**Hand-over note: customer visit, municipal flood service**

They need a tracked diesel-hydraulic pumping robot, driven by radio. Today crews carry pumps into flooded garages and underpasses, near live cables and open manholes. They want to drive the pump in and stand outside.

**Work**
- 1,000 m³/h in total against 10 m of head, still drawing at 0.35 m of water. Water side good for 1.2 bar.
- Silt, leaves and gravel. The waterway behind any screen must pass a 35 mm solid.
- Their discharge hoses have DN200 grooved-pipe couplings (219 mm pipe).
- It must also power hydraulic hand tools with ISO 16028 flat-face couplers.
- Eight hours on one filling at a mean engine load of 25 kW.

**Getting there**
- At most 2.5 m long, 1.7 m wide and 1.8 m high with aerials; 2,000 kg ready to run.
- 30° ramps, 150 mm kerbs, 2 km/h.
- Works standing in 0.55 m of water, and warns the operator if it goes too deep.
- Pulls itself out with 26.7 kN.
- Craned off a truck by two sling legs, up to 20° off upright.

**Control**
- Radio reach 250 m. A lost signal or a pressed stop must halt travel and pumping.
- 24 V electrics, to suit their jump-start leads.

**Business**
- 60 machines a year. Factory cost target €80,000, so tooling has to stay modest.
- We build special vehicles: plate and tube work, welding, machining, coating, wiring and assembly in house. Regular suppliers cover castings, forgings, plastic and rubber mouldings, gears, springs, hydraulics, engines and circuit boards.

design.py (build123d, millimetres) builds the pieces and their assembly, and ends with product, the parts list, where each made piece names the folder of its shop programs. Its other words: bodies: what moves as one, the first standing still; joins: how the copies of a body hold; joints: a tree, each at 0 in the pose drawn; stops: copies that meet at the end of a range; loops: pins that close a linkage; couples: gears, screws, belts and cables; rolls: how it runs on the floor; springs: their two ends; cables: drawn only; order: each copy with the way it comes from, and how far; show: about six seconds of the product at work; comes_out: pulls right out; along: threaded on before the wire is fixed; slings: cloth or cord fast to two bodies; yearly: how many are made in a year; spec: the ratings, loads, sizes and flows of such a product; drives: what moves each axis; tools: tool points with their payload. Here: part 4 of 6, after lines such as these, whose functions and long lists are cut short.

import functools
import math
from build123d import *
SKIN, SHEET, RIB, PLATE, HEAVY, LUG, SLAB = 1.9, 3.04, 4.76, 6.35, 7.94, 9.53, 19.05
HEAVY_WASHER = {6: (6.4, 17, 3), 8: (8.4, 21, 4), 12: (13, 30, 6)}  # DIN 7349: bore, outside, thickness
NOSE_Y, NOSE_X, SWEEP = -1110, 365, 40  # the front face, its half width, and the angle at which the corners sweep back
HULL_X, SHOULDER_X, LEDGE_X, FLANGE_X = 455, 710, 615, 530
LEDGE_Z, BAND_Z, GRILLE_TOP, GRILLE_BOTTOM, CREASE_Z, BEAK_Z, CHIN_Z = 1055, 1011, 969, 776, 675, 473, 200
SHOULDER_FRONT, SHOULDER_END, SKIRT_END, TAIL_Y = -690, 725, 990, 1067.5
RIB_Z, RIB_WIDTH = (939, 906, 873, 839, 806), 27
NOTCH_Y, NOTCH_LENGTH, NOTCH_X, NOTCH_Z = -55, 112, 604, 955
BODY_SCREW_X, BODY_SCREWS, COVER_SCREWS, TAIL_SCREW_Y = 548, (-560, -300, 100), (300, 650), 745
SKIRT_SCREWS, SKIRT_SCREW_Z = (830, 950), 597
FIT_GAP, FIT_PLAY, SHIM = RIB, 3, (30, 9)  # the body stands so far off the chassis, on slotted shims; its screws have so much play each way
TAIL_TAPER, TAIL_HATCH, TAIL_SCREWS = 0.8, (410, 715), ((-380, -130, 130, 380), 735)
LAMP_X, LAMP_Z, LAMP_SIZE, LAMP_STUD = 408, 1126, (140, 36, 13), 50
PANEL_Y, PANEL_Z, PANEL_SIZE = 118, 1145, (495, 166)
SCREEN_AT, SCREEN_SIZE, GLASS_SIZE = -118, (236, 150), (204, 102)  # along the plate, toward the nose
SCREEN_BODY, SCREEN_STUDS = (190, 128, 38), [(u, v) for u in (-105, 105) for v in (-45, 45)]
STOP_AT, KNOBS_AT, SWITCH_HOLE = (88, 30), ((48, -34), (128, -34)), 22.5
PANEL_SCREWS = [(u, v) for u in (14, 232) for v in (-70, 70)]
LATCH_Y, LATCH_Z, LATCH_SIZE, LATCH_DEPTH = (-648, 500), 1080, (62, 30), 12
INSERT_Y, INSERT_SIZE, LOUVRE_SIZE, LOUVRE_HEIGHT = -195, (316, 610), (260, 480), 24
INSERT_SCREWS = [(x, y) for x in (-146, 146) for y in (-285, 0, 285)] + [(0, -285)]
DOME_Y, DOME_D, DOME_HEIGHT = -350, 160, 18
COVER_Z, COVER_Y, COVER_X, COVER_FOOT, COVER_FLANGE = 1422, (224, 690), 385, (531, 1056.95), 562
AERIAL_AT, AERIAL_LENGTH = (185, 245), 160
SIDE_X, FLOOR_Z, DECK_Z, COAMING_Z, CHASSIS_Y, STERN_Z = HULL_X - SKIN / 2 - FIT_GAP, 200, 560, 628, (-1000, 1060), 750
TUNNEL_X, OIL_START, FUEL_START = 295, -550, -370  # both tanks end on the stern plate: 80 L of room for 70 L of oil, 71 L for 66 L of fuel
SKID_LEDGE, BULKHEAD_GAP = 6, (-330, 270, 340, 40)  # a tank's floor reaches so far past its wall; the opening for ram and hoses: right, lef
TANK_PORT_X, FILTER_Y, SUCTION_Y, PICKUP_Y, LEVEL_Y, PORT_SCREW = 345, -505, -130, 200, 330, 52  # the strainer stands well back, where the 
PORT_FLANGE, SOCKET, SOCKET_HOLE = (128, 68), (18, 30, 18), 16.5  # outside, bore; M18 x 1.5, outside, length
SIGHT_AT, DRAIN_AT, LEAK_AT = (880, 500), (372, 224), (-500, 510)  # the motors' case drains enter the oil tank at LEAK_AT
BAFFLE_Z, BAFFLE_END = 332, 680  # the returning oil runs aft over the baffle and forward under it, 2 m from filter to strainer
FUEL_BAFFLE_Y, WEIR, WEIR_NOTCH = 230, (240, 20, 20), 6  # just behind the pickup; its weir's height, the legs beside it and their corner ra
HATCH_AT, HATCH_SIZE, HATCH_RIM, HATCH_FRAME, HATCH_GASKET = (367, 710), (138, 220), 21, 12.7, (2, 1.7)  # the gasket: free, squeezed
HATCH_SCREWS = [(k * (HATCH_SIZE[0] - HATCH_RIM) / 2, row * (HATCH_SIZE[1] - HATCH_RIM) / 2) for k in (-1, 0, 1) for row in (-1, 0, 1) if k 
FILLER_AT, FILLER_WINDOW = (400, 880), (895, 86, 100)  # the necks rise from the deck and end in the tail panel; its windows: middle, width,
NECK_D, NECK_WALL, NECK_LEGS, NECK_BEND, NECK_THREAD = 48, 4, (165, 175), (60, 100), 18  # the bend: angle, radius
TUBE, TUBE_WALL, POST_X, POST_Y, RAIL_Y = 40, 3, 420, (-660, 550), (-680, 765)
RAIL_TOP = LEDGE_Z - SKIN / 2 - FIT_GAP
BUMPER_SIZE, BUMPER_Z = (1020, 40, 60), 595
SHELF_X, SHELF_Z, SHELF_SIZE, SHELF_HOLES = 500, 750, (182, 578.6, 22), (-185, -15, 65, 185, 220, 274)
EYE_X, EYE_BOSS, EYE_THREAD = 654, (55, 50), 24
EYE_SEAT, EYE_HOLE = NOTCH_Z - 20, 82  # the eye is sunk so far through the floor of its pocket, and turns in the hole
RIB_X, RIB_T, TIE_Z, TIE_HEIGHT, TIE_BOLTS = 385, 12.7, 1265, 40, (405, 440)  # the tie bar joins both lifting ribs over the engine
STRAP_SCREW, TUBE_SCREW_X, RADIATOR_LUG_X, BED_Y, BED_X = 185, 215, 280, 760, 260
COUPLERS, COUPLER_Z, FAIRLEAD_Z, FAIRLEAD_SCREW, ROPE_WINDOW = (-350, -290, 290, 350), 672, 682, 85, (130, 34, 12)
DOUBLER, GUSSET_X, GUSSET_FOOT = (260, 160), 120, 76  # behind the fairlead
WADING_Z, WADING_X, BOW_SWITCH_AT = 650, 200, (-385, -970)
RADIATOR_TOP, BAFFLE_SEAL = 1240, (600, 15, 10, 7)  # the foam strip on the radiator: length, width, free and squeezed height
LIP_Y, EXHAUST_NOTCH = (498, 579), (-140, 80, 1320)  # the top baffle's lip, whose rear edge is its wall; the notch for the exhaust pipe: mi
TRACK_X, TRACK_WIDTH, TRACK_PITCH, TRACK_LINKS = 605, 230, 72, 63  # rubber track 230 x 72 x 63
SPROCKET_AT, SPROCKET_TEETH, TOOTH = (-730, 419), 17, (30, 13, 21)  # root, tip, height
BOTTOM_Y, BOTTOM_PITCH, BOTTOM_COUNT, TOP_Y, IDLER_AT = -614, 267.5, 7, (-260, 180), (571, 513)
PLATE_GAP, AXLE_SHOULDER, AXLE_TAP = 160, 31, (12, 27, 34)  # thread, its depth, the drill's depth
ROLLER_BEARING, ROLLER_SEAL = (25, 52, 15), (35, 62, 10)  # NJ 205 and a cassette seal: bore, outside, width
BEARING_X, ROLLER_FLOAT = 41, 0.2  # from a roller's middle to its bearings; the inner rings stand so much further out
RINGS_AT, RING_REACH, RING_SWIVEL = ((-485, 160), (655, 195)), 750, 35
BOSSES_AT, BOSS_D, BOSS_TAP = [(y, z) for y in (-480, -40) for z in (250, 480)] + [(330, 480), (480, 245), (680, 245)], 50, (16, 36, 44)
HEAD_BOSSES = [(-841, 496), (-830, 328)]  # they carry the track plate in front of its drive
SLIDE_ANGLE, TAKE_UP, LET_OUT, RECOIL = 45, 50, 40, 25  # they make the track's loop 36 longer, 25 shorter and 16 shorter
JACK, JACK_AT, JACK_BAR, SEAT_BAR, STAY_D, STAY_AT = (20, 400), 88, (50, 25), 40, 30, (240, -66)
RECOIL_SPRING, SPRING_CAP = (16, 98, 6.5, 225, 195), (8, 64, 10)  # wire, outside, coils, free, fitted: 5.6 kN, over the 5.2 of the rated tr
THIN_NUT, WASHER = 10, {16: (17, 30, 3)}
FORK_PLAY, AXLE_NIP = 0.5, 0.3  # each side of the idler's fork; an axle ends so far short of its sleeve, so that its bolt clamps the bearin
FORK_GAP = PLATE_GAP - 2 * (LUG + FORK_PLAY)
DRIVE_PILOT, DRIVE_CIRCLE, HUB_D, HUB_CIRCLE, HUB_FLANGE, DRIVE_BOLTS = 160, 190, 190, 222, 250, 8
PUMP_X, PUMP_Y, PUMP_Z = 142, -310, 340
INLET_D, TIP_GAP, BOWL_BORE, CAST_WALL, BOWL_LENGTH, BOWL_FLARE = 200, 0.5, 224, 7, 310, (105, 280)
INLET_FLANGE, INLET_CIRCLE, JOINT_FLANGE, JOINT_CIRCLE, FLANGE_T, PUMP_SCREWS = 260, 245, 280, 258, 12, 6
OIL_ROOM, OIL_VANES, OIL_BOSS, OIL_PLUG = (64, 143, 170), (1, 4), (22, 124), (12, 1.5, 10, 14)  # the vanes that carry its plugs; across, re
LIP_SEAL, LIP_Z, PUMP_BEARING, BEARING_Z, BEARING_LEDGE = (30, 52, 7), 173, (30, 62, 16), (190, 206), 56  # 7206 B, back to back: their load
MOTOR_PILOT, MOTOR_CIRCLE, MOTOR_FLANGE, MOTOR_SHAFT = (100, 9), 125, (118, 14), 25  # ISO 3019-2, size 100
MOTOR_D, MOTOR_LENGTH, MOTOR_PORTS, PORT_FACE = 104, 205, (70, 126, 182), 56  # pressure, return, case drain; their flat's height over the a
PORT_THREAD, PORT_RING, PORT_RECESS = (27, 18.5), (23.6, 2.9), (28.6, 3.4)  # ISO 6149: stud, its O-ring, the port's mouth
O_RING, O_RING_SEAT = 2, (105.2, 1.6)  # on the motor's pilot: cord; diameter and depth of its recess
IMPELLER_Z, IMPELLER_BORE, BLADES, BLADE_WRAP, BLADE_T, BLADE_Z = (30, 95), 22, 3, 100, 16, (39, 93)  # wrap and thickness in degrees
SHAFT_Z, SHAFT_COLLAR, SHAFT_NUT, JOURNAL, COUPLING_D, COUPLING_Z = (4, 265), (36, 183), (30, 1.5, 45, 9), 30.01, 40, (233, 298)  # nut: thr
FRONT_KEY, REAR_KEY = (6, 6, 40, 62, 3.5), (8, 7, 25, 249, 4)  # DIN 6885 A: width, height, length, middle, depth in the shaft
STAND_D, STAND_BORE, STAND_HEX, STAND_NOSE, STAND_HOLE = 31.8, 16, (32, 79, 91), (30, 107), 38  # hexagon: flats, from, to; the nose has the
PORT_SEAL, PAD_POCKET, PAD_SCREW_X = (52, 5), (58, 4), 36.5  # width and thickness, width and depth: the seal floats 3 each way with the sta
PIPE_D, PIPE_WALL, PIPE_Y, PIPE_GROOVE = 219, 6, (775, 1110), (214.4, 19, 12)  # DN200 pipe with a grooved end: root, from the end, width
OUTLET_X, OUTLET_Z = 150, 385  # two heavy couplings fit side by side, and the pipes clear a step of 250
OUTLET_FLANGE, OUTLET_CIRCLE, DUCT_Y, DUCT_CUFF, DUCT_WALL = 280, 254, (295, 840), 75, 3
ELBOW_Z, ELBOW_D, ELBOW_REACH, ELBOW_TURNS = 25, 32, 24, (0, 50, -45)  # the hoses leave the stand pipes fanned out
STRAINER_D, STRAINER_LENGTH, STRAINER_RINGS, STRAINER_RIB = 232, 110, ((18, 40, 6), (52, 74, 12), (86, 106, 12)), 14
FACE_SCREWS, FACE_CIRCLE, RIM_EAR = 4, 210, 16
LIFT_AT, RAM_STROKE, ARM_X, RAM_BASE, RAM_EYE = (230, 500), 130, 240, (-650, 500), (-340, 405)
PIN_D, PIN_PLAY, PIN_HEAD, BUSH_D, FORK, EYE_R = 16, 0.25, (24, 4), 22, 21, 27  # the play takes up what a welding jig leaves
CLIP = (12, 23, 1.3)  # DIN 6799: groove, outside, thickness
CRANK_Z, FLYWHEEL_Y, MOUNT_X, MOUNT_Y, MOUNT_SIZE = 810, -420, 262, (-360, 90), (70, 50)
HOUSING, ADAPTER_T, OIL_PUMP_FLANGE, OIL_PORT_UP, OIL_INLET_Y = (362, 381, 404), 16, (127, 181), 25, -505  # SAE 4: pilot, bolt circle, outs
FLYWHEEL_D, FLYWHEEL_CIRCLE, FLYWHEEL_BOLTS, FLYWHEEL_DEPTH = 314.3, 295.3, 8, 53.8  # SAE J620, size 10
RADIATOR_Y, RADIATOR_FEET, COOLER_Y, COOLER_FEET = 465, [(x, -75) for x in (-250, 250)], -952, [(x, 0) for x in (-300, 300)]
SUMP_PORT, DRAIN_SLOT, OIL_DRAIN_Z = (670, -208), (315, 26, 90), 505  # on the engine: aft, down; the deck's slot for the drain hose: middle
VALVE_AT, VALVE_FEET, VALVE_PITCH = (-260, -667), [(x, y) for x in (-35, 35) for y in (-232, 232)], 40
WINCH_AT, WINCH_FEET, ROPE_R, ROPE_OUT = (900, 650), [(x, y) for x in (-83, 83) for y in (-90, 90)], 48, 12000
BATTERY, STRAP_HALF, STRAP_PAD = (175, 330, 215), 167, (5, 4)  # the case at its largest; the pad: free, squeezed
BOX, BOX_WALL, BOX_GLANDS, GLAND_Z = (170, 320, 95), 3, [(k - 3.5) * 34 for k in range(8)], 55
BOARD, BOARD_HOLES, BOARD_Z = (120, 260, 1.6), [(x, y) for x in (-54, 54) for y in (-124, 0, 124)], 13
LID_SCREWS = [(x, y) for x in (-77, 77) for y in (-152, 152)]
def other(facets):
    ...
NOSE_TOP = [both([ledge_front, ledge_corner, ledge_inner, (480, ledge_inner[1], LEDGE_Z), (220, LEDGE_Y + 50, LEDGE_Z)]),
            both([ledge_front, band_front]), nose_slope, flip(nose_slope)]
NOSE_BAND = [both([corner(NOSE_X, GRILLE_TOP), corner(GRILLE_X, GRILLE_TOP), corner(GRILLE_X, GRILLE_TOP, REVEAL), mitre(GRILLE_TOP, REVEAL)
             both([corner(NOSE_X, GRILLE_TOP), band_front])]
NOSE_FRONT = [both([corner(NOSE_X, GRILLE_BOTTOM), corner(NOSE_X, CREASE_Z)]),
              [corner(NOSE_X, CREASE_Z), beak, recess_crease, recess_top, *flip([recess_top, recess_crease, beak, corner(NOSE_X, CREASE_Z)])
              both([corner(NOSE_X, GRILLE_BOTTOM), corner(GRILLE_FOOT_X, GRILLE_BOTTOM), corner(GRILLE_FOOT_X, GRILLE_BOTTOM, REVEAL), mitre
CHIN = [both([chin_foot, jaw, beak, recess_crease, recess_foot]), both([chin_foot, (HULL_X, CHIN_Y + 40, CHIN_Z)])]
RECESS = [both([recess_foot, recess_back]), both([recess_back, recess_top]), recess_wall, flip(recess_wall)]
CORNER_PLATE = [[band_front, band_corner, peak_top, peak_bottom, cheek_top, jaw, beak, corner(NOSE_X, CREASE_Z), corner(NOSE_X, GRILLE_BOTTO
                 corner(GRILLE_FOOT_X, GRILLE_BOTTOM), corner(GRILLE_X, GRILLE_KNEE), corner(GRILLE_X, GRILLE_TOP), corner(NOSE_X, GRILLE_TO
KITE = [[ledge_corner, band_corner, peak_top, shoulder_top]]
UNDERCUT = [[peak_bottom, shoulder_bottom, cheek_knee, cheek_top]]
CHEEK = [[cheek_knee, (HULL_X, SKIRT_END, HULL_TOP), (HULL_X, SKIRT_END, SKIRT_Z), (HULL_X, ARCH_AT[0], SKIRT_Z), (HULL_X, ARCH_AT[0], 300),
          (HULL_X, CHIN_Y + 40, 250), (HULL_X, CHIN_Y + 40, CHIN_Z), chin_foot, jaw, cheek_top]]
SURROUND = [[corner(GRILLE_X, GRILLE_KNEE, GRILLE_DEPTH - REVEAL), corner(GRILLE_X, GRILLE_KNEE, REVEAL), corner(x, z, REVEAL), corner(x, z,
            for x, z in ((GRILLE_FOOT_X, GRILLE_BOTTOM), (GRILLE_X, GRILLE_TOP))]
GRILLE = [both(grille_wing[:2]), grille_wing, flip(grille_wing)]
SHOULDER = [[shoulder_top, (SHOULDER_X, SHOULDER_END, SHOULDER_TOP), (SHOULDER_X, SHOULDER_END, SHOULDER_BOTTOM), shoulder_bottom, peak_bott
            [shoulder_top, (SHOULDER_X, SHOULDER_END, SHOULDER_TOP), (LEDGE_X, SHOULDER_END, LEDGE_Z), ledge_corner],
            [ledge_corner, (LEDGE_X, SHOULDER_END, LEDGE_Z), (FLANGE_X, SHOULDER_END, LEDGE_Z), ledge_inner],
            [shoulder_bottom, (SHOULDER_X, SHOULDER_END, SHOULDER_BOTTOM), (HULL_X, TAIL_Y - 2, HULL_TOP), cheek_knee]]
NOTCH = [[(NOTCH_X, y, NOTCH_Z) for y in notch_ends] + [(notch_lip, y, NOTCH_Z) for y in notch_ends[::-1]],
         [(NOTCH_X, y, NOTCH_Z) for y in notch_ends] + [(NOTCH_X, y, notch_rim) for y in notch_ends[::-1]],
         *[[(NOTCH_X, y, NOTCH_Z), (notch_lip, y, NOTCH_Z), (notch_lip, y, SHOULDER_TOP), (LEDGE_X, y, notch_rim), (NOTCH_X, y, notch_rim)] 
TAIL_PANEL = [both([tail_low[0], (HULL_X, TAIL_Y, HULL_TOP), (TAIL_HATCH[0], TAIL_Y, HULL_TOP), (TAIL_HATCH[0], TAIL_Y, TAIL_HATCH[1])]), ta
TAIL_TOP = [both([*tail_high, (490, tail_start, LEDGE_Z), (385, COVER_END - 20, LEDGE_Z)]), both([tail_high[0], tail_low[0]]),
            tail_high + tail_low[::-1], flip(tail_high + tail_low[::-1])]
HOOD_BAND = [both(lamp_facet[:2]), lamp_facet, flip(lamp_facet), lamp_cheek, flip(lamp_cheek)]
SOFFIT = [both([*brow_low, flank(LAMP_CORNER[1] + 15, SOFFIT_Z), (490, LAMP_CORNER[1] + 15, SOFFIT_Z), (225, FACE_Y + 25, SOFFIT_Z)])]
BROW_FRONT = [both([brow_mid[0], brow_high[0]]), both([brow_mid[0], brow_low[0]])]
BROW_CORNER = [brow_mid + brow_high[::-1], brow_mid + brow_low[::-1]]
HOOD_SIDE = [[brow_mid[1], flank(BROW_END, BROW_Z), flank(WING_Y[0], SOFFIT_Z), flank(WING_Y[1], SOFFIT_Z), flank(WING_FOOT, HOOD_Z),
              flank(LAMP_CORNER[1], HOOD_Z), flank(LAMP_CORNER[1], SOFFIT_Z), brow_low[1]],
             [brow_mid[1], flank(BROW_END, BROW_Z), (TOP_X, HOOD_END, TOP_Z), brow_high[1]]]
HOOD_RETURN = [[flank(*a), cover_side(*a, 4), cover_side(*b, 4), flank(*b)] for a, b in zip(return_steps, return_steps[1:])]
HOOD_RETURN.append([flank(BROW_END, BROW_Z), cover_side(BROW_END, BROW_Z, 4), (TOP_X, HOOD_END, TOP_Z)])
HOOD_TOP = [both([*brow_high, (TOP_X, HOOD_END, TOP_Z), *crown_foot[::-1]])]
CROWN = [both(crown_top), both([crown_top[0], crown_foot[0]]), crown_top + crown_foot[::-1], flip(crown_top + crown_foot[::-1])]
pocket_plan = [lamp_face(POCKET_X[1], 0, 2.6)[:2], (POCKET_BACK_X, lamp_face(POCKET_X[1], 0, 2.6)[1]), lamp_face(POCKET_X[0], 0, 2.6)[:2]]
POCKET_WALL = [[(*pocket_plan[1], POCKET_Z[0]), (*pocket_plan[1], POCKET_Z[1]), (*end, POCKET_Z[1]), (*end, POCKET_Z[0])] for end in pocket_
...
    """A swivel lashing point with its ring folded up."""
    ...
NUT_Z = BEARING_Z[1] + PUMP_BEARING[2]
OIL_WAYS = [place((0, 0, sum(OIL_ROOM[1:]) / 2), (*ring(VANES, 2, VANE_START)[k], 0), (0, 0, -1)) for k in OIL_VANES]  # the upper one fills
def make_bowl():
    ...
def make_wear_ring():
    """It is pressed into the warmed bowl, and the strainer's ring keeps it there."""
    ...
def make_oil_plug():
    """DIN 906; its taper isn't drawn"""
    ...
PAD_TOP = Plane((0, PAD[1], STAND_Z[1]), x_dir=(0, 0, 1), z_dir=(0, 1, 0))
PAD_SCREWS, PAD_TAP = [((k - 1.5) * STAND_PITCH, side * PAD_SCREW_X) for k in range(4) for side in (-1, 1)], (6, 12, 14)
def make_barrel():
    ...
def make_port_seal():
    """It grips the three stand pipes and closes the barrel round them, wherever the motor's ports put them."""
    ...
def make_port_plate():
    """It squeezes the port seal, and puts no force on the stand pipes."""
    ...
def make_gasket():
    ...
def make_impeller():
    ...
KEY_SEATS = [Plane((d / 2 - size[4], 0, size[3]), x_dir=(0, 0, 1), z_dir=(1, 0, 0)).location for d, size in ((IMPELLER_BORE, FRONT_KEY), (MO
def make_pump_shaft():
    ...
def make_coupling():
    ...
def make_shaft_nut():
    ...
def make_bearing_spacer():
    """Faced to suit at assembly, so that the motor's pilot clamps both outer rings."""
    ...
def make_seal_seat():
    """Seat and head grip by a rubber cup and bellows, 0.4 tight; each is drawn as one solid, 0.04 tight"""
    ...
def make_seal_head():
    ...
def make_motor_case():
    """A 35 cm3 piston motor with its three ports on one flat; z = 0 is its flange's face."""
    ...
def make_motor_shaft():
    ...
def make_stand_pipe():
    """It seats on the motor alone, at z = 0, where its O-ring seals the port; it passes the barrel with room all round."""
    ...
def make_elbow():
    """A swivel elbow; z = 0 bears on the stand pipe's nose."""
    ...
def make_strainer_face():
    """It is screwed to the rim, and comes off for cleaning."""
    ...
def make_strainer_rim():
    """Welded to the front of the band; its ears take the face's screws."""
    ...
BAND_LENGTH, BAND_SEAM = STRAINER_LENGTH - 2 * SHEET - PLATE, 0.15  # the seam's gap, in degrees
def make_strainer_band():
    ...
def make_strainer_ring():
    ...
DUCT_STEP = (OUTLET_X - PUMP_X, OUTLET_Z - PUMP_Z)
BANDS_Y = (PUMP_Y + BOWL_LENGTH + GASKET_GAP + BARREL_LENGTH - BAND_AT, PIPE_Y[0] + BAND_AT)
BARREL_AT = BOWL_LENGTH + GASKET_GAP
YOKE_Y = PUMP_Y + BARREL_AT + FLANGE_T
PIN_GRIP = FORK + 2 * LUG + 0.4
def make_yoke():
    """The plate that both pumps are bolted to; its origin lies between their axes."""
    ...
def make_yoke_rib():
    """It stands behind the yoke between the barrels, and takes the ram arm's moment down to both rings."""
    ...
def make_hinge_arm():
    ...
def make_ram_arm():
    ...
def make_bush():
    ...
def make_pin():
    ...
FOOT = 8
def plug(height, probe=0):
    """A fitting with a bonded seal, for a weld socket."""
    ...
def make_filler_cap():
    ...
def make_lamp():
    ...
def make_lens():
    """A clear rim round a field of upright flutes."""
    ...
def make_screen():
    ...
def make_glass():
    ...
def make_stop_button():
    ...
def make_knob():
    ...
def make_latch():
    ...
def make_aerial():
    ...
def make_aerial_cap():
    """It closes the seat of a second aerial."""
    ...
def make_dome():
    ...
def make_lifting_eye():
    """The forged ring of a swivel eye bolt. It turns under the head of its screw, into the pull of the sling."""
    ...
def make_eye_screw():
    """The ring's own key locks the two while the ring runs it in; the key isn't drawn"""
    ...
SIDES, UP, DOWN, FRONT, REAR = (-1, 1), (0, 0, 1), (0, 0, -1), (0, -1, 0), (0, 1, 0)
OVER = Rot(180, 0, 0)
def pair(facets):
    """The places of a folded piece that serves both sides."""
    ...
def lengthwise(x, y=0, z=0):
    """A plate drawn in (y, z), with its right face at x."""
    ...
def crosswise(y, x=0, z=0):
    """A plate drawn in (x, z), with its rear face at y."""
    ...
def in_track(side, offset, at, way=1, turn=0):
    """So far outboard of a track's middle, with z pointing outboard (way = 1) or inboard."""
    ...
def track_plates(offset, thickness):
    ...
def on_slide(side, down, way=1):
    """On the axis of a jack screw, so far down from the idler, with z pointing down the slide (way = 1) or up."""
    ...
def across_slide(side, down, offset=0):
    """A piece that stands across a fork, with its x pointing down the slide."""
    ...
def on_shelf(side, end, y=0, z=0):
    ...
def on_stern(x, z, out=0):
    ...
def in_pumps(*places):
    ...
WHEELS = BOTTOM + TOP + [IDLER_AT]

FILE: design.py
HALF_GAP = PLATE_GAP / 2
PUMPS = [place((side * PUMP_X, PUMP_Y, PUMP_Z), REAR, (-1, 0, 0)) for side in SIDES]
RAM = place((0, *RAM_BASE), (0, RAM_EYE[0] - RAM_BASE[0], RAM_EYE[1] - RAM_BASE[1]), (1, 0, 0))
PAD_AT = Pos(0, 0, BARREL_AT) * PAD_TOP.location
PORTS = [Pos(side * PUMP_X, PUMP_Y + BOWL_LENGTH + z, PUMP_Z + PORT_FACE) for side in SIDES for z in MOTOR_PORTS]
NECKS = [Pos(side * FILLER_AT[0], FILLER_AT[1], DECK_Z) for side in SIDES]
HATCH_TOP = DECK_Z + HATCH_FRAME + HATCH_GASKET[1]
FORKS = [(-ARM_X, LIFT_AT), (ARM_X, LIFT_AT), (0, RAM_BASE)]
PINS = [place((x + way * (FORK / 2 + LUG), *at), (way, 0, 0)) for (x, at), way in zip(FORKS + [(0, RAM_EYE)], (1, -1, -1, -1))]
FLYWHEEL = place((0, FLYWHEEL_Y, CRANK_Z), FRONT)
CONTROL = on_flank(-1, PANEL_Y, PANEL_Z)
LATCHES = [on_flank(side, y, LATCH_Z) for side in SIDES for y in LATCH_Y]
LAMPS = [place((side * LAMP_X, pocket_plan[0][1] - SKIN / 2, LAMP_Z), FRONT) for side in SIDES]
SWITCHES = [CONTROL * Pos(*p, SHEET) for p in (STOP_AT, *KNOBS_AT)]
CONTROL_BOX = on_shelf(-1, 1)
MODULES = {"Controller": (on_shelf(1, 1, sum(SHELF_HOLES[:2]) / 2), 150, SHELF_HOLES[1] - SHELF_HOLES[0], 48), "Receiver": (on_shelf(1, 1, sum(SHELF_HOLES[2:4]) / 2), 110, SHELF_HOLES[3] - SHELF_HOLES[2], 45),
           "Main contactor": (on_shelf(-1, 0, sum(SHELF_HOLES[4:]) / 2), 70, SHELF_HOLES[5] - SHELF_HOLES[4], 70), "Winch contactor": (on_shelf(1, 1, sum(SHELF_HOLES[4:]) / 2), 80, SHELF_HOLES[5] - SHELF_HOLES[4], 60)}
MODULE_SCREWS = [at * Pos(0, k * span / 2) for at, _, span, _ in MODULES.values() for k in SIDES] + [CONTROL_BOX * Pos(0, k * STRAP_SCREW) for k in SIDES]
STRAP_SCREWS = [on_shelf(side, 0, k * STRAP_SCREW) for side in SIDES for k in SIDES]

# what is welded on or set in to take a thread, each with the copy that carries it
FITTINGS = {"Drain plug": [(on_stern(side * DRAIN_AT[0], DRAIN_AT[1]), "Stern plate-1") for side in SIDES],
            "Sight glass": [(place((side * SIDE_X, *SIGHT_AT), (side, 0, 0)), f"Chassis side-{s + 1}") for s, side in enumerate(SIDES)],
            **{name: [(Pos(*p, DECK_Z), "Deck-1")] for name, p in zip(("Fuel pickup", "Fuel level sender", "Oil level switch", "Bow wading switch"), DECK_SOCKETS + [BOW_SWITCH_AT])},
            "Drain manifold": [(place((TUNNEL_X, *LEAK_AT), (-1, 0, 0)), "Oil tank wall-1")],
            "Wading switch": [(place((WADING_X, CHASSIS_Y[1], WADING_Z), FRONT), "Stern plate-1")]}
CARRIED = {"Weld socket": [row for rows in FITTINGS.values() for row in rows],
           "Weld nut": [(Pos(*p, UNDER_DECK) * OVER, "Deck-1") for p in DECK_NUTS] + [(on_stern(*p, -PLATE) * OVER, "Stern plate-1") for p in STERN_NUTS]
           + [(place((side * INNER_X, *p), (-side, 0, 0)), f"Chassis side-{s + 1}") for s, side in enumerate(SIDES) for p in SIDE_NUTS],
           "Rivet nut": [(Pos(side * BODY_SCREW_X, y, RAIL_TOP), f"Rail-{s + 1}") for s, side in enumerate(SIDES) for y in RAIL_SCREWS]
           + [(Pos(x, y, RAIL_TOP), f"Cross tube-{k + 1}") for k, y in enumerate(POST_Y) for x in CROSS_SCREWS[:2 * k + 2]]
           + [(at, f"Shelf-{1 + 2 * (at.position.X > 0) + (at.position.Y > NOTCH_Y)}") for at in MODULE_SCREWS + STRAP_SCREWS],
           "Keeper nut": [(at * Pos(0, 0, -LATCH_DEPTH), f"Keeper-{k + 1}") for k, at in enumerate(LATCHES)]}
SKIN_TOP = LEDGE_Z + SKIN / 2
# where the washers of the body's screws lie
BODY_SEATS = [Pos(side * BODY_SCREW_X, y, SKIN_TOP) for y in (*BODY_SCREWS, TAIL_SCREW_Y) for side in SIDES]
COVER_SEATS = [Pos(side * BODY_SCREW_X, y, COVER_FOOT[1] + SKIN / 2) for side in SIDES for y in COVER_SCREWS]
SKIRT_SEATS = [place((side * (HULL_X + SKIN / 2), y, SKIRT_SCREW_Z), (side, 0, 0), UP) for side in SIDES for y in SKIRT_SCREWS]
TAIL_SEATS = [place((x, TAIL_Y + SKIN / 2, TAIL_SCREWS[1]), REAR) for x in TAIL_SCREWS[0]]
SHELLS = {"Nose top": [NOSE_TOP], "Nose band": [NOSE_BAND], "Nose front": [NOSE_FRONT], "Chin": [CHIN], "Recess": [RECESS], "Grille": [GRILLE], "Right shoulder": [other(SHOULDER)], "Left shoulder": [SHOULDER],
          "Tail panel": [TAIL_PANEL], "Tail top": [TAIL_TOP], "Hood band": [HOOD_BAND], "Soffit": [SOFFIT], "Brow front": [BROW_FRONT], "Right brow": [other(BROW_CORNER)], "Left brow": [BROW_CORNER],
          "Right hood side": [other(HOOD_SIDE)], "Left hood side": [HOOD_SIDE], "Right hood return": [other(HOOD_RETURN)], "Left hood return": [HOOD_RETURN], "Hood top": [HOOD_TOP], "Crown": [CROWN],
          "Louvre": [LOUVRE], "Rear cover": [COVER], "Cover front": [COVER_FRONT], "Cover back": [COVER_BACK], "Top baffle": [TOP_BAFFLE]}
TWINS = {"Corner plate": [CORNER_PLATE], "Kite": [KITE], "Undercut": [UNDERCUT], "Cheek": [CHEEK], "Surround": [SURROUND], "Eye pocket": [NOTCH], "Keeper": [keeper_facets(y) for y in LATCH_Y],
         "Pocket wall": [POCKET_WALL], "Pocket floor": [POCKET_FLOOR, POCKET_ROOF], "Cover corner": [COVER_CORNER]}

AT = {name: [seat(group[0])] for name, group in SHELLS.items()} | {name: [pair(facets)[k] for k in (0, 1) for facets in group] for name, group in TWINS.items()} | {
    # body and hood
    **{name: [Pos(0, NOSE_Y, z - RIB / 2) for z in levels] for name, levels in (("Long rib", RIB_Z[:2]), ("Third rib", RIB_Z[2:3]), ("Fourth rib", RIB_Z[3:4]), ("Fifth rib", RIB_Z[4:]))},
    **{f"{name} {what}": [at * Pos(0, 0, up) for at in seats] for name, seats, d in (("Body", BODY_SEATS, 6), ("Cover", COVER_SEATS, 6), ("Skirt", SKIRT_SEATS, 8), ("Tail", TAIL_SEATS, 8))
       for what, up in (("washer", 0), ("screw", HEAVY_WASHER[d][2]))},
    "Body shim": [place((side * BODY_SCREW_X, y, RAIL_TOP), UP, (side, 0, 0)) for y in RAIL_SCREWS for side in SIDES] + [at * Pos(0, 0, -SKIN - FIT_GAP) for at in SKIRT_SEATS],
    **{name: [Pos(side * EYE_X, NOTCH_Y, EYE_SEAT) for side in SIDES] for name in ("Lifting eye", "Eye screw")},
    "Insert frame": [Pos(0, INSERT_Y, insert_z)],
    "Insert screw": [Pos(x, INSERT_Y + y, insert_z + SKIN) for x, y in INSERT_SCREWS],

    "Panel screw": [CONTROL * Pos(*p, SHEET) for p in PANEL_SCREWS],
    "Hood nut": [Pos(x, INSERT_Y + y, insert_z - SKIN) * OVER for x, y in INSERT_SCREWS] + [CONTROL * Pos(*p, -SKIN) * OVER for p in PANEL_SCREWS],
    "Dome aerial": [Pos(0, DOME_Y, louvre_top[0][2] + SKIN / 2)],
    "Dome nut": [Pos(0, DOME_Y, louvre_top[0][2] - SKIN / 2) * OVER],
    "Whip aerial": [Pos(*AERIAL_AT, COVER_Z + SKIN / 2)],
    "Aerial cap": [Pos(-AERIAL_AT[0], AERIAL_AT[1], COVER_Z + SKIN / 2)],
    "Aerial nut": [Pos(side * AERIAL_AT[0], AERIAL_AT[1], COVER_Z - SKIN / 2) * OVER for side in SIDES],
    "Control plate": [CONTROL],
    "Screen": [CONTROL * Pos(SCREEN_AT, 0, SHEET)],
    "Screen glass": [CONTROL * Pos(SCREEN_AT, 0, SHEET + 4)],
    "Screen nut": [CONTROL * Pos(SCREEN_AT + u, v) * OVER for u, v in SCREEN_STUDS],
    "Stop button": SWITCHES[:1],
    "Knob": SWITCHES[1:],
    "Switch nut": [at * Pos(0, 0, -SHEET) * OVER for at in SWITCHES],
    "Lamp": LAMPS,
    "Lamp lens": [at * Pos(0, 0, LAMP_SIZE[2] - 4) for at in LAMPS],
    "Lamp nut": [at * Pos(k * LAMP_STUD, 0, -SKIN) * OVER for at in LAMPS for k in SIDES],
    "Latch": LATCHES,
    "Latch screw": [at * Pos(0, 0, 3 - LATCH_DEPTH) for at in LATCHES],
    # chassis
    "Deck": [Pos(0, 0, UNDER_DECK)],
    "Chassis side": [lengthwise(-SIDE_X), lengthwise(INNER_X)],
    "Stern plate": [crosswise(CHASSIS_Y[1] + PLATE)],
    "Bumper": [lengthwise(-BUMPER_SIZE[0] / 2, CHASSIS_Y[1] + PLATE + BUMPER_SIZE[1] / 2, BUMPER_Z)],
    "Bulkhead": [crosswise(OIL_START)],
    "Fuel tank wall": [lengthwise(-TUNNEL_X - SHEET)],
    "Oil tank wall": [lengthwise(TUNNEL_X)],
    **{f"{name} tank skid": [Pos(side * (INNER_X + TUNNEL_X - SKID_LEDGE) / 2, 0, FLOOR_Z)] for name, side in zip(("Fuel", "Oil"), SIDES)},
    "Tank end": [place((0, FUEL_START + SKID_LEDGE, 0), REAR, (-1, 0, 0))],
    "Fuel baffle": [place((0, FUEL_BAFFLE_Y, 0), REAR, (-1, 0, 0))],
    **{name: [at for at, _ in rows] for name, rows in CARRIED.items()},
    **{name: [at * Pos(0, 0, SOCKET[2]) for at, _ in rows] for name, rows in FITTINGS.items()},
    "Winch bed": [Pos(0, 0, UNDER_DECK - SLAB)],
    "Port flange": [Pos(*p, DECK_Z) for p in TANK_PORTS],
    "Doubler": [crosswise(CHASSIS_Y[1])],
    "Gusset": [lengthwise(side * GUSSET_X - LUG / 2, CHASSIS_Y[1] - SLAB, DECK_Z) for side in SIDES],
    "Tank baffle": [Pos(0, 0, BAFFLE_Z)],
    "Hatch frame": [Pos(*HATCH_AT, DECK_Z)],
    "Hatch gasket": [Pos(*HATCH_AT, DECK_Z + HATCH_FRAME)],
    "Hatch lid": [Pos(*HATCH_AT, HATCH_TOP)],
    "Hatch screw": [Pos(*HATCH_AT, HATCH_TOP + RIB) * Pos(*p) for p in HATCH_SCREWS],
    "Air baffle": [place((0, POST_Y[1] + TUBE / 2, 0), REAR, (-1, 0, 0)), crosswise(POST_Y[1] + TUBE / 2 + SKIN)],
    "Filler neck": NECKS,
    "Filler cap": [at * neck_mouth() * Pos(0, 0, -NECK_THREAD) for at in NECKS],
    "Track boss": [place((side * SIDE_X, *p), (side, 0, 0)) for side in SIDES for p in BOSSES_AT] + [in_track(side, -HALF_GAP - HEAVY, p, -1) for side in SIDES for p in HEAD_BOSSES],
    **{name: [lengthwise(x + k * (FORK + LUG) / 2 - LUG / 2, *at) for x, at in forks for k in SIDES] for name, forks in (("Lift lug", FORKS[:2]), ("Ram lug", FORKS[2:]))},
    "Post": [Pos(side * POST_X, y, DECK_Z) for side in SIDES for y in POST_Y],
    "Cross tube": [lengthwise(-CROSS_HALF, y, RAIL_TOP - TUBE / 2) for y in POST_Y],
    "Rail": [place((side * BODY_SCREW_X, RAIL_Y[0], RAIL_TOP - TUBE / 2), REAR, (-1, 0, 0)) for side in SIDES],
    "Lifting rib": [place((0, NOTCH_Y - RIB_T / 2, 0), REAR, (-1, 0, 0)), crosswise(NOTCH_Y + RIB_T / 2)],
    "Tie bar": [crosswise(NOTCH_Y - RIB_T / 2, 0, TIE_Z)],
    "Tie bolt": [place((side * x, NOTCH_Y + RIB_T / 2, TIE_Z), REAR) for side in SIDES for x in TIE_BOLTS],
    "Shelf bracket": [crosswise(y + PLATE) if side > 0 else place((0, y, 0), REAR, (-1, 0, 0)) for side in SIDES for y in (POST_Y[0] + TUBE / 2, POST_Y[1] - TUBE / 2 - PLATE)],
    "Eye boss": [Pos(side * EYE_X, NOTCH_Y, EYE_SEAT - EYE_BOSS[1]) for side in SIDES],
    "Shelf": [on_shelf(side, end, 0, -SHEET / 2) * Pos(0, -SHELF_SIZE[1] / 2) for side in SIDES for end in (0, 1)],
    # tracks
    "Inner track plate": track_plates(-HALF_GAP - HEAVY / 2, HEAVY),
    "Outer track plate": track_plates(HALF_GAP + HEAVY / 2, HEAVY),
    "Track": track_plates(0, 0),
    "Bottom roller": [in_track(side, 0, p) for side in SIDES for p in BOTTOM],
    "Top roller": [in_track(side, 0, p) for side in SIDES for p in WHEELS[BOTTOM_COUNT:]],
    **{name: [in_track(side, way * x, p, way) for side in SIDES for p in WHEELS for way in SIDES]
       for name, x in (("Roller bearing inner", BEARING_X + ROLLER_FLOAT), ("Roller bearing outer", BEARING_X), ("Roller seal", SEAL_X))},
    "Axle": [in_track(side, 0, p) for side in SIDES for p in WHEELS[:-1]],
    "Axle sleeve": [in_track(side, way * SLEEVE_X, p, way) for side in SIDES for p in WHEELS[:-1] for way in SIDES],
    "Idler axle": [in_track(side, 0, IDLER_AT) for side in SIDES],
    "Idler sleeve": [in_track(side, way * SLEEVE_X, IDLER_AT, way) for side in SIDES for way in SIDES],
    **{name: [in_track(side, way * (HALF_GAP - FORK_PLAY + out), IDLER_AT, way) for side in SIDES for way in SIDES] for name, out in (("Idler washer", 0), ("Idler bolt", HEAVY_WASHER[12][2]))},
    "Axle washer": [in_track(side, way * (HALF_GAP + HEAVY), p[:2], way) for side in SIDES for way in SIDES for p in AXLE_HOLES],
    **{name: [in_track(side, way * (HALF_GAP + HEAVY + HEAVY_WASHER[12][2]), p[:2], way) for side in SIDES for p in AXLE_HOLES] for name, way in (("Inner axle bolt", -1), ("Outer axle bolt", 1))},
    "Stay": [in_track(side, 0, GUIDES[0]) for side in SIDES],
    "Seat bar": [across_slide(side, SEAT_AT[0]) for side in SIDES],
    "Fork arm": [across_slide(side, 0, way * side * (FORK_GAP + LUG) / 2 - LUG / 2) for side in SIDES for way in SIDES],
    "Jack bar": [across_slide(side, JACK_AT + JACK_BAR[1] / 2) for side in SIDES],
    "Jack screw": [on_slide(side, JACK_AT - 2 * THIN_NUT, -1) for side in SIDES],
    "Spring cap": [at for side in SIDES for at in (on_slide(side, SPRING_AT - SPRING_CAP[0]), on_slide(side, CAGE_END, -1))],
    "Recoil spring": [on_slide(side, SPRING_AT) for side in SIDES],
    "Stop tube": [on_slide(side, SPRING_AT + SPRING_CAP[2] + RECOIL) for side in SIDES],
    # From the top: two jam nuts as the screw's head, two behind the spring, and the lock nut on the seat bar.
    "Jack nut": [on_slide(side, down) for side in SIDES for down in (JACK_AT - 2 * THIN_NUT, JACK_AT - THIN_NUT, CAGE_END, CAGE_END + THIN_NUT, SEAT_AT[0] - SEAT_BAR / 2 - THIN_NUT)],
    "Boss bolt": [in_track(side, -HALF_GAP, p) for side in SIDES for p in BOSSES_AT],
    "Head bolt": [place((side * INNER_X, *p), (-side, 0, 0)) for side in SIDES for p in HEAD_BOSSES],
    "Drive case": [in_track(side, -HALF_GAP, SPROCKET_AT) for side in SIDES],
    "Drive hub": [in_track(side, -HALF_GAP, SPROCKET_AT, 1, NORMALS[3]) for side in SIDES],
    "Drive bolt": [in_track(side, -HALF_GAP - HEAVY, SPROCKET_AT, -1) * Pos(*p) for side in SIDES for p in ring(DRIVE_BOLTS, DRIVE_CIRCLE, 22.5)],
    "Sprocket": [in_track(side, -SLAB / 2, SPROCKET_AT, 1, NORMALS[3]) for side in SIDES],
    "Sprocket bolt": [in_track(side, SLAB / 2, SPROCKET_AT, 1, NORMALS[3]) * Pos(*p) for side in SIDES for p in ring(DRIVE_BOLTS, HUB_CIRCLE)],
    "Lashing ring": [place((side * (TRACK_X + HALF_GAP + HEAVY), *p), (side, 0, 0), (0, side, 0)) * Rot(0, 0, side * RING_SWIVEL) for side in SIDES for p in RINGS_AT],
    "Ring nut": [in_track(side, HALF_GAP, p, -1) for side in SIDES for p in RINGS_AT],
    # water pumps and their lift
    **{name: PUMPS for name in ("Bowl", "Wear ring", "Impeller", "Pump shaft", "Seal seat", "Seal head")},
    "Oil plug": in_pumps(*[at * Pos(0, 0, OIL_BOSS[1]) for at in OIL_WAYS]),
    "Lip seal": in_pumps(Pos(0, 0, LIP_Z)),
    **{name: in_pumps(*[Pos(0, 0, z) for z in BEARING_Z]) for name in ("Pump bearing inner", "Pump bearing outer")},
    "Impeller key": in_pumps(KEY_SEATS[0]),
    "Coupling key": in_pumps(KEY_SEATS[1]),
    "Impeller washer": in_pumps(Pos(0, 0, IMPELLER_Z[0]) * OVER),
    "Impeller nut": in_pumps(Pos(0, 0, IMPELLER_Z[0] - WASHER[16][2]) * OVER),
    "Coupling": in_pumps(Pos(0, 0, COUPLING_Z[0])),
    **{name: in_pumps(Pos(0, 0, NUT_Z)) for name in ("Shaft nut", "Bearing spacer")},
    **{name: in_pumps(Pos(0, 0, BOWL_LENGTH)) for name in ("Pump motor", "Pump motor shaft", "Gasket")},
    "Motor O-ring": in_pumps(Pos(0, 0, BOWL_LENGTH - O_RING_SEAT[1] / 2)),
    "Motor screw": in_pumps(*[Pos(*p, BOWL_LENGTH + MOTOR_FLANGE[1]) for p in ring(4, MOTOR_CIRCLE, 45)]),
    "Barrel": in_pumps(Pos(0, 0, BARREL_AT)),
    "Port seal": in_pumps(PAD_AT * Pos(0, 0, -(PORT_SEAL[1] + PAD_POCKET[1]) / 2)),
    "Port plate": in_pumps(PAD_AT),
    "Pad screw": in_pumps(*[PAD_AT * Pos(*p, PLATE) for p in PAD_SCREWS]),
    "Stand pipe": PORTS,
    "Port O-ring": [at * Pos(0, 0, -PORT_RECESS[1] / 2) for at in PORTS],
    "Elbow": [at * Pos(0, 0, STAND_NOSE[1]) * Rot(0, 0, math.copysign(1, at.position.X) * turn - 90) for at, turn in zip(PORTS, ELBOW_TURNS * 2)],
    "Pump screw": in_pumps(*[Pos(*p, BARREL_AT + FLANGE_T + SLAB) for p in ring(PUMP_SCREWS, JOINT_CIRCLE)]),
    "Strainer ring": in_pumps(Pos(0, 0, -SHEET)),
    "Strainer band": in_pumps(Pos(0, 0, -SHEET - BAND_LENGTH) * Rot(0, 0, 90)),
    "Strainer rim": in_pumps(Pos(0, 0, SHEET - STRAINER_LENGTH)),
    "Face screw": in_pumps(*[Pos(*p, -STRAINER_LENGTH) * OVER for p in ring(FACE_SCREWS, FACE_CIRCLE)]),
    "Strainer face": in_pumps(Pos(0, 0, -STRAINER_LENGTH)),
    "Strainer screw": in_pumps(*[Pos(*p, -SHEET) * OVER for p in ring(PUMP_SCREWS, INLET_CIRCLE, 30)]),
    "Yoke": [place((0, YOKE_Y, PUMP_Z), REAR, (-1, 0, 0))],
    "Yoke rib": [lengthwise(-LUG / 2, YOKE_Y + SLAB, PUMP_Z)],
    "Hinge arm": [lengthwise(x - SLAB / 2, *at) for x, at in FORKS[:2]],
    "Ram arm": [lengthwise(-SLAB / 2, *RAM_EYE)],
    "Bush": [lengthwise(x - SLAB / 2, *at) for x, at in FORKS[:2] + [(0, RAM_EYE)]],
    "Pin": PINS,
    "Pin clip": [at * Pos(0, 0, -PIN_GRIP - CLIP[2]) * Rot(0, 0, 180) for at in PINS],
    "Ram barrel": [RAM],
    "Ram rod": [RAM],
    "Duct cuff": in_pumps(Pos(0, 0, DUCT_Y[0] - PUMP_Y)),
    "Duct": [place((side * PUMP_X, DUCT_Y[0], PUMP_Z), REAR, (side * DUCT_STEP[0], 0, DUCT_STEP[1])) for side in SIDES],
    "Duct clamp": [place((side * x, y, z), REAR, (0, 0, side)) for side in SIDES for x, y, z in ((PUMP_X, BANDS_Y[0], PUMP_Z), (OUTLET_X, BANDS_Y[1], OUTLET_Z))],
    "Outlet pipe": [place((side * OUTLET_X, PIPE_Y[0], OUTLET_Z), REAR) for side in SIDES],
    "Outlet flange": [on_stern(side * OUTLET_X, OUTLET_Z) for side in SIDES],
    "Outlet screw": [on_stern(*p, PLATE) for p in OUTLET_SCREWS],
    # power pack, winch and controls
    "Engine": [Pos(0, FLYWHEEL_Y, CRANK_Z)],
    "Engine mount": [Pos(*p, DECK_Z) for p in MOUNTS],
    "Lower mount bolt": [Pos(*p, UNDER_DECK) * OVER for p in MOUNTS],
    "Upper mount bolt": [Pos(*p, DECK_Z + MOUNT_SIZE[1] + 12) for p in MOUNTS],
    "Flex coupling": [FLYWHEEL * Pos(0, 0, -FLYWHEEL_DEPTH)],
    "Flywheel screw": [FLYWHEEL * Pos(*p, 10 - FLYWHEEL_DEPTH) for p in ring(FLYWHEEL_BOLTS, FLYWHEEL_CIRCLE)],
    "Pump adapter": [FLYWHEEL],
    "Adapter bolt": [FLYWHEEL * Pos(*p, ADAPTER_T) for p in ring(12, HOUSING[1], 15)],
    "Oil pump": [FLYWHEEL * Pos(0, 0, ADAPTER_T)],
    "Oil pump bolt": [FLYWHEEL * Pos(*p, ADAPTER_T + 18) for p in ring(2, OIL_PUMP_FLANGE[1])],
    "Radiator": [Pos(0, RADIATOR_Y, DECK_Z)],
    "Baffle seal": [Pos(0, LIP_Y[0] + 1 + BAFFLE_SEAL[1] / 2, RADIATOR_TOP)],
    "Oil drain": [on_stern(0, OIL_DRAIN_Z)],
    "Oil drain nut": [on_stern(0, OIL_DRAIN_Z, -PLATE) * OVER],
    "Oil cooler": [Pos(0, COOLER_Y, DECK_Z)],
    "Valve bank": [Pos(*VALVE_AT, DECK_Z)],
    **{name: [Pos(*p, DECK_Z + SLAB)] for name, p in zip(("Return filter", "Suction strainer"), TANK_PORTS)},
    "Port bolt": [Pos(x, y + k * PORT_SCREW, DECK_Z + SLAB + FOOT) for x, y in TANK_PORTS for k in SIDES],
    **{name: [Pos(*p, DECK_Z + FOOT) for p in group] for name, group in (DECK_BOLTS | {"Winch bolt": WINCH_BOLTS}).items()},
    "Radiator screw": [Pos(x, POST_Y[1], RAIL_TOP + 4) for x in CROSS_SCREWS[2:]],
    "Air cleaner": [Pos(0, POST_Y[0], RAIL_TOP)],
    "Silencer": [Pos(0, POST_Y[1], RAIL_TOP)],
    "Canister screw": [Pos(side * TUBE_SCREW_X, y, RAIL_TOP + 4) for y in POST_Y for side in SIDES],
    "Winch frame": [Pos(0, WINCH_AT[0], DECK_Z)],
    "Winch drum": [lengthwise(0, *WINCH_AT)],
    "Fairlead": [on_stern(0, FAIRLEAD_Z)],
    "Fairlead screw": [on_stern(side * FAIRLEAD_SCREW, FAIRLEAD_Z, 16) for side in SIDES],
    "Winch hook": [on_stern(0, FAIRLEAD_Z, 16)],
    "Tool coupler": [on_stern(x, COUPLER_Z) for x in COUPLERS],
    "Coupler nut": [on_stern(x, COUPLER_Z, -PLATE) * OVER for x in COUPLERS],
    "Battery": [on_shelf(side, 0) * Rot(0, 0, 90 - 90 * side) for side in SIDES],  # the posts of both stand inboard
    "Battery strap": [on_shelf(side, 0, -STRAP_HALF, BATTERY[2] + STRAP_PAD[1] + SHEET / 2) for side in SIDES],
    "Battery pad": [on_shelf(side, 0, 0, BATTERY[2]) for side in SIDES],
    "Strap screw": [at * Pos(0, 0, SHEET) for at in STRAP_SCREWS],
    **{name: [module[0]] for name, module in MODULES.items()},
    "Module screw": [at * Pos(0, 0, 4) for at in MODULE_SCREWS],
    "Control box": [CONTROL_BOX],
    "Control lid": [CONTROL_BOX * Pos(0, 0, BOX[2])],
    "Lid screw": [CONTROL_BOX * Pos(*p, BOX[2] + 4) for p in LID_SCREWS],
    "Gland": [CONTROL_BOX * place((BOX[0] / 2, y, GLAND_Z), (1, 0, 0)) for y in BOX_GLANDS],
    "Driver board": [CONTROL_BOX * Pos(0, 0, BOARD_Z)],
    "Board screw": [CONTROL_BOX * Pos(*p, BOARD_Z + BOARD[2]) for p in BOARD_HOLES],
}


def copies(name, piece):
    return [at * piece for at in AT[name]]


if __name__ == "__main__":
    assembly = Compound(children=[
        *copies("Nose top", make_nose_top()),  # Nose top
        *copies("Nose band", make_nose_band()),  # Nose band
        *copies("Nose front", make_nose_front()),  # Nose front
        *copies("Chin", make_chin()),  # Chin
        *copies("Recess", make_recess()),  # Recess
        *copies("Corner plate", make_corner_plate()),  # Corner plate
        *copies("Kite", make_kite()),  # Kite
        *copies("Undercut", make_undercut()),  # Undercut
        *copies("Cheek", make_cheek()),  # Cheek
        *copies("Surround", make_surround()),  # Surround
        *copies("Grille", make_grille()),  # Grille
        *copies("Long rib", make_long_rib()),  # Long rib
        *copies("Third rib", make_third_rib()),  # Third rib
        *copies("Fourth rib", make_fourth_rib()),  # Fourth rib
        *copies("Fifth rib", make_fifth_rib()),  # Fifth rib
        *copies("Right shoulder", make_right_shoulder()),  # Right shoulder
        *copies("Left shoulder", make_left_shoulder()),  # Left shoulder
        *copies("Eye pocket", make_eye_pocket()),  # Eye pocket
        *copies("Keeper", make_keeper()),  # Keeper
        *copies("Tail panel", make_tail_panel()),  # Tail panel
        *copies("Tail top", make_tail_top()),  # Tail top
        *copies("Hood band", make_hood_band()),  # Hood band
        *copies("Soffit", make_soffit()),  # Soffit
        *copies("Brow front", make_brow_front()),  # Brow front
        *copies("Right brow", make_right_brow()),  # Right brow
        *copies("Left brow", make_left_brow()),  # Left brow
        *copies("Right hood side", make_right_hood_side()),  # Right hood side
        *copies("Left hood side", make_left_hood_side()),  # Left hood side
        *copies("Right hood return", make_right_hood_return()),  # Right hood return
        *copies("Left hood return", make_left_hood_return()),  # Left hood return
        *copies("Hood top", make_hood_top()),  # Hood top
        *copies("Crown", make_crown()),  # Crown
        *copies("Pocket wall", make_pocket_wall()),  # Pocket wall
        *copies("Pocket floor", make_pocket_floor()),  # Pocket floor
        *copies("Insert frame", make_insert_frame()),  # Insert frame
        *copies("Louvre", make_louvre()),  # Louvre
        *copies("Control plate", make_control_plate()),  # Control plate

        *copies("Rear cover", make_rear_cover()),  # Rear cover
        *copies("Cover front", make_cover_front()),  # Cover front
        *copies("Cover back", make_cover_back()),  # Cover back
        *copies("Cover corner", make_cover_corner()),  # Cover corner
        *copies("Top baffle", make_top_baffle()),  # Top baffle
        *copies("Body shim", make_body_shim()),  # Body shim
        *copies("Body washer", washer(HEAVY_WASHER[6])),  # Body washer
        *copies("Body screw", button_screw(6, 25)),  # Body screw
        *copies("Cover washer", washer(HEAVY_WASHER[6])),  # Cover washer
        *copies("Cover screw", button_screw(6, 25)),  # Cover screw
        *copies("Skirt washer", washer(HEAVY_WASHER[8])),  # Skirt washer
        *copies("Skirt screw", button_screw(8, 30)),  # Skirt screw
        *copies("Tail washer", washer(HEAVY_WASHER[8])),  # Tail washer
        *copies("Tail screw", button_screw(8, 25)),  # Tail screw
        *copies("Lifting eye", make_lifting_eye()),  # Lifting eye
        *copies("Eye screw", make_eye_screw()),  # Eye screw
        *copies("Insert screw", button_screw(5, 10)),  # Insert screw
        *copies("Panel screw", button_screw(5, 10)),  # Panel screw
        *copies("Hood nut", make_clinch_nut()),  # Hood nut
        *copies("Dome aerial", make_dome()),  # Dome aerial
        *copies("Dome nut", nut(16, 8)),  # Dome nut
        *copies("Whip aerial", make_aerial()),  # Whip aerial
        *copies("Aerial cap", make_aerial_cap()),  # Aerial cap
        *copies("Aerial nut", nut(12, 6)),  # Aerial nut
        *copies("Screen", make_screen()),  # Screen
        *copies("Screen glass", make_glass()),  # Screen glass
        *copies("Screen nut", nut(4)),  # Screen nut
        *copies("Stop button", make_stop_button()),  # Stop button
        *copies("Knob", make_knob()),  # Knob
        *copies("Switch nut", nut(22, 6, 27)),  # Switch nut
        *copies("Lamp", make_lamp()),  # Lamp
        *copies("Lamp lens", make_lens()),  # Lamp lens
        *copies("Lamp nut", nut(5)),  # Lamp nut
        *copies("Latch", make_latch()),  # Latch
        *copies("Latch screw", button_screw(6, 16)),  # Latch screw
        *copies("Keeper nut", make_rivet_nut()),  # Keeper nut
        *copies("Deck", make_deck()),  # Deck
        *copies("Chassis side", make_chassis_side()),  # Chassis side
        *copies("Stern plate", make_stern_plate()),  # Stern plate
        *copies("Bumper", make_bumper()),  # Bumper
        *copies("Fuel tank wall", make_fuel_tank_wall()),  # Fuel tank wall
        *copies("Oil tank wall", make_oil_tank_wall()),  # Oil tank wall
        *copies("Fuel tank skid", make_fuel_tank_skid()),  # Fuel tank skid
        *copies("Oil tank skid", make_oil_tank_skid()),  # Oil tank skid
        *copies("Bulkhead", make_bulkhead()),  # Bulkhead
        *copies("Tank end", make_tank_end()),  # Tank end
        *copies("Tank baffle", make_tank_baffle()),  # Tank baffle
        *copies("Fuel baffle", make_fuel_baffle()),  # Fuel baffle
        *copies("Hatch frame", make_hatch_frame()),  # Hatch frame
        *copies("Hatch gasket", make_hatch_gasket()),  # Hatch gasket
        *copies("Hatch lid", make_hatch_lid()),  # Hatch lid
        *copies("Hatch screw", hex_bolt(6, 16)),  # Hatch screw
        *copies("Filler neck", make_filler_neck()),  # Filler neck
        *copies("Track boss", make_track_boss()),  # Track boss
        *copies("Lift lug", make_lift_lug()),  # Lift lug
        *copies("Ram lug", make_ram_lug()),  # Ram lug
        *copies("Winch bed", make_winch_bed()),  # Winch bed
        *copies("Doubler", make_doubler()),  # Doubler
        *copies("Gusset", make_gusset()),  # Gusset
        *copies("Port flange", make_port_flange()),  # Port flange
        *copies("Post", make_post()),  # Post
        *copies("Cross tube", make_cross_tube()),  # Cross tube
        *copies("Rail", make_rail()),  # Rail
        *copies("Lifting rib", make_lifting_rib()),  # Lifting rib
        *copies("Eye boss", make_eye_boss()),  # Eye boss
        *copies("Shelf", make_shelf()),  # Shelf
        *copies("Shelf bracket", make_shelf_bracket()),  # Shelf bracket
        *copies("Air baffle", make_air_baffle()),  # Air baffle
        *copies("Tie bar", make_tie_bar()),  # Tie bar
        *copies("Tie bolt", hex_bolt(12, 30)),  # Tie bolt
        *copies("Weld nut", make_weld_nut()),  # Weld nut
        *copies("Rivet nut", make_rivet_nut()),  # Rivet nut
        *copies("Weld socket", make_weld_socket()),  # Weld socket
        *copies("Drain plug", plug(8)),  # Drain plug
        *copies("Sight glass", plug(10)),  # Sight glass
        *copies("Filler cap", make_filler_cap()),  # Filler cap
        *copies("Fuel pickup", plug(30, 355)),  # Fuel pickup
        *copies("Fuel level sender", plug(30, 355)),  # Fuel level sender
        *copies("Drain manifold", plug(70)),  # Drain manifold
        *copies("Oil level switch", plug(30, 120)),  # Oil level switch
        *copies("Wading switch", plug(30, 40)),  # Wading switch
        *copies("Bow wading switch", plug(WADING_Z + 20 - DECK_Z - SOCKET[2])),  # Bow wading switch
        *copies("Inner track plate", make_inner_track_plate()),  # Inner track plate
        *copies("Outer track plate", make_outer_track_plate()),  # Outer track plate
        *copies("Track", make_track()),  # Track
        *copies("Bottom roller", make_roller()),  # Bottom roller
        *copies("Top roller", make_roller()),  # Top roller
        *copies("Roller bearing inner", inner_ring(ROLLER_BEARING)),  # Roller bearing inner
        *copies("Roller bearing outer", outer_ring(ROLLER_BEARING)),  # Roller bearing outer
        *copies("Roller seal", shaft_seal(ROLLER_SEAL)),  # Roller seal
        *copies("Axle", make_axle()),  # Axle
        *copies("Axle sleeve", make_axle_sleeve()),  # Axle sleeve
        *copies("Idler axle", make_idler_axle()),  # Idler axle
        *copies("Idler sleeve", make_idler_sleeve()),  # Idler sleeve
        *copies("Idler bolt", hex_bolt(12, 30)),  # Idler bolt
        *copies("Inner axle bolt", hex_bolt(12, 30)),  # Inner axle bolt
        *copies("Outer axle bolt", hex_bolt(12, 30)),  # Outer axle bolt
        *copies("Axle washer", washer(HEAVY_WASHER[12])),  # Axle washer
        *copies("Idler washer", washer(HEAVY_WASHER[12])),  # Idler washer
        *copies("Stay", make_stay()),  # Stay
        *copies("Seat bar", make_seat_bar()),  # Seat bar
        *copies("Fork arm", make_fork_arm()),  # Fork arm
        *copies("Jack bar", make_jack_bar()),  # Jack bar
        *copies("Jack screw", unit([post(JACK[0], -JACK[1], 0)])),  # Jack screw
        *copies("Jack nut", nut(JACK[0], THIN_NUT)),  # Jack nut
        *copies("Stop tube", make_stop_tube()),  # Stop tube
        *copies("Spring cap", make_spring_cap()),  # Spring cap
        *copies("Recoil spring", make_recoil_spring()),  # Recoil spring
        *copies("Boss bolt", hex_bolt(16, 40)),  # Boss bolt
        *copies("Head bolt", hex_bolt(16, 35)),  # Head bolt
        *copies("Drive case", make_drive_case()),  # Drive case
        *copies("Drive hub", make_drive_hub()),  # Drive hub
        *copies("Drive bolt", hex_bolt(12, 25)),  # Drive bolt
        *copies("Sprocket", make_sprocket()),  # Sprocket
        *copies("Sprocket bolt", hex_bolt(12, 35)),  # Sprocket bolt
        *copies("Lashing ring", make_lashing_ring()),  # Lashing ring
        *copies("Ring nut", nut(16)),  # Ring nut
        *copies("Bowl", make_bowl()),  # Bowl
        *copies("Wear ring", make_wear_ring()),  # Wear ring
        *copies("Oil plug", make_oil_plug()),  # Oil plug
        *copies("Impeller", make_impeller()),  # Impeller
        *copies("Pump shaft", make_pump_shaft()),  # Pump shaft
        *copies("Seal seat", make_seal_seat()),  # Seal seat
        *copies("Seal head", make_seal_head()),  # Seal head
        *copies("Lip seal", shaft_seal(LIP_SEAL)),  # Lip seal
        *copies("Pump bearing inner", inner_ring(PUMP_BEARING)),  # Pump bearing inner
        *copies("Pump bearing outer", outer_ring(PUMP_BEARING)),  # Pump bearing outer
        *copies("Shaft nut", make_shaft_nut()),  # Shaft nut
        *copies("Impeller key", key(FRONT_KEY)),  # Impeller key
        *copies("Coupling key", key(REAR_KEY)),  # Coupling key
        *copies("Impeller washer", washer(WASHER[16])),  # Impeller washer
        *copies("Impeller nut", lock_nut(16)),  # Impeller nut
        *copies("Coupling", make_coupling()),  # Coupling
        *copies("Bearing spacer", make_bearing_spacer()),  # Bearing spacer
        *copies("Pump motor", make_motor_case()),  # Pump motor
        *copies("Pump motor shaft", make_motor_shaft()),  # Pump motor shaft
        *copies("Gasket", make_gasket()),  # Gasket
        *copies("Motor O-ring", o_ring(MOTOR_PILOT[0], O_RING)),  # Motor O-ring
        *copies("Motor screw", cap_screw(10, 35)),  # Motor screw
        *copies("Barrel", make_barrel()),  # Barrel
        *copies("Stand pipe", make_stand_pipe()),  # Stand pipe
        *copies("Port O-ring", o_ring(*PORT_RING)),  # Port O-ring
        *copies("Port seal", make_port_seal()),  # Port seal
        *copies("Port plate", make_port_plate()),  # Port plate
        *copies("Pad screw", cap_screw(6, 16)),  # Pad screw
        *copies("Elbow", make_elbow()),  # Elbow
        *copies("Pump screw", cap_screw(8, 45)),  # Pump screw
        *copies("Strainer ring", make_strainer_ring()),  # Strainer ring
        *copies("Strainer band", make_strainer_band()),  # Strainer band
        *copies("Strainer rim", make_strainer_rim()),  # Strainer rim
        *copies("Strainer face", make_strainer_face()),  # Strainer face
        *copies("Face screw", button_screw(6, 10)),  # Face screw
        *copies("Strainer screw", cap_screw(6, 14)),  # Strainer screw
        *copies("Yoke", make_yoke()),  # Yoke
        *copies("Yoke rib", make_yoke_rib()),  # Yoke rib
        *copies("Hinge arm", make_hinge_arm()),  # Hinge arm
        *copies("Ram arm", make_ram_arm()),  # Ram arm
        *copies("Bush", make_bush()),  # Bush
        *copies("Pin", make_pin()),  # Pin
        *copies("Pin clip", make_clip()),  # Pin clip
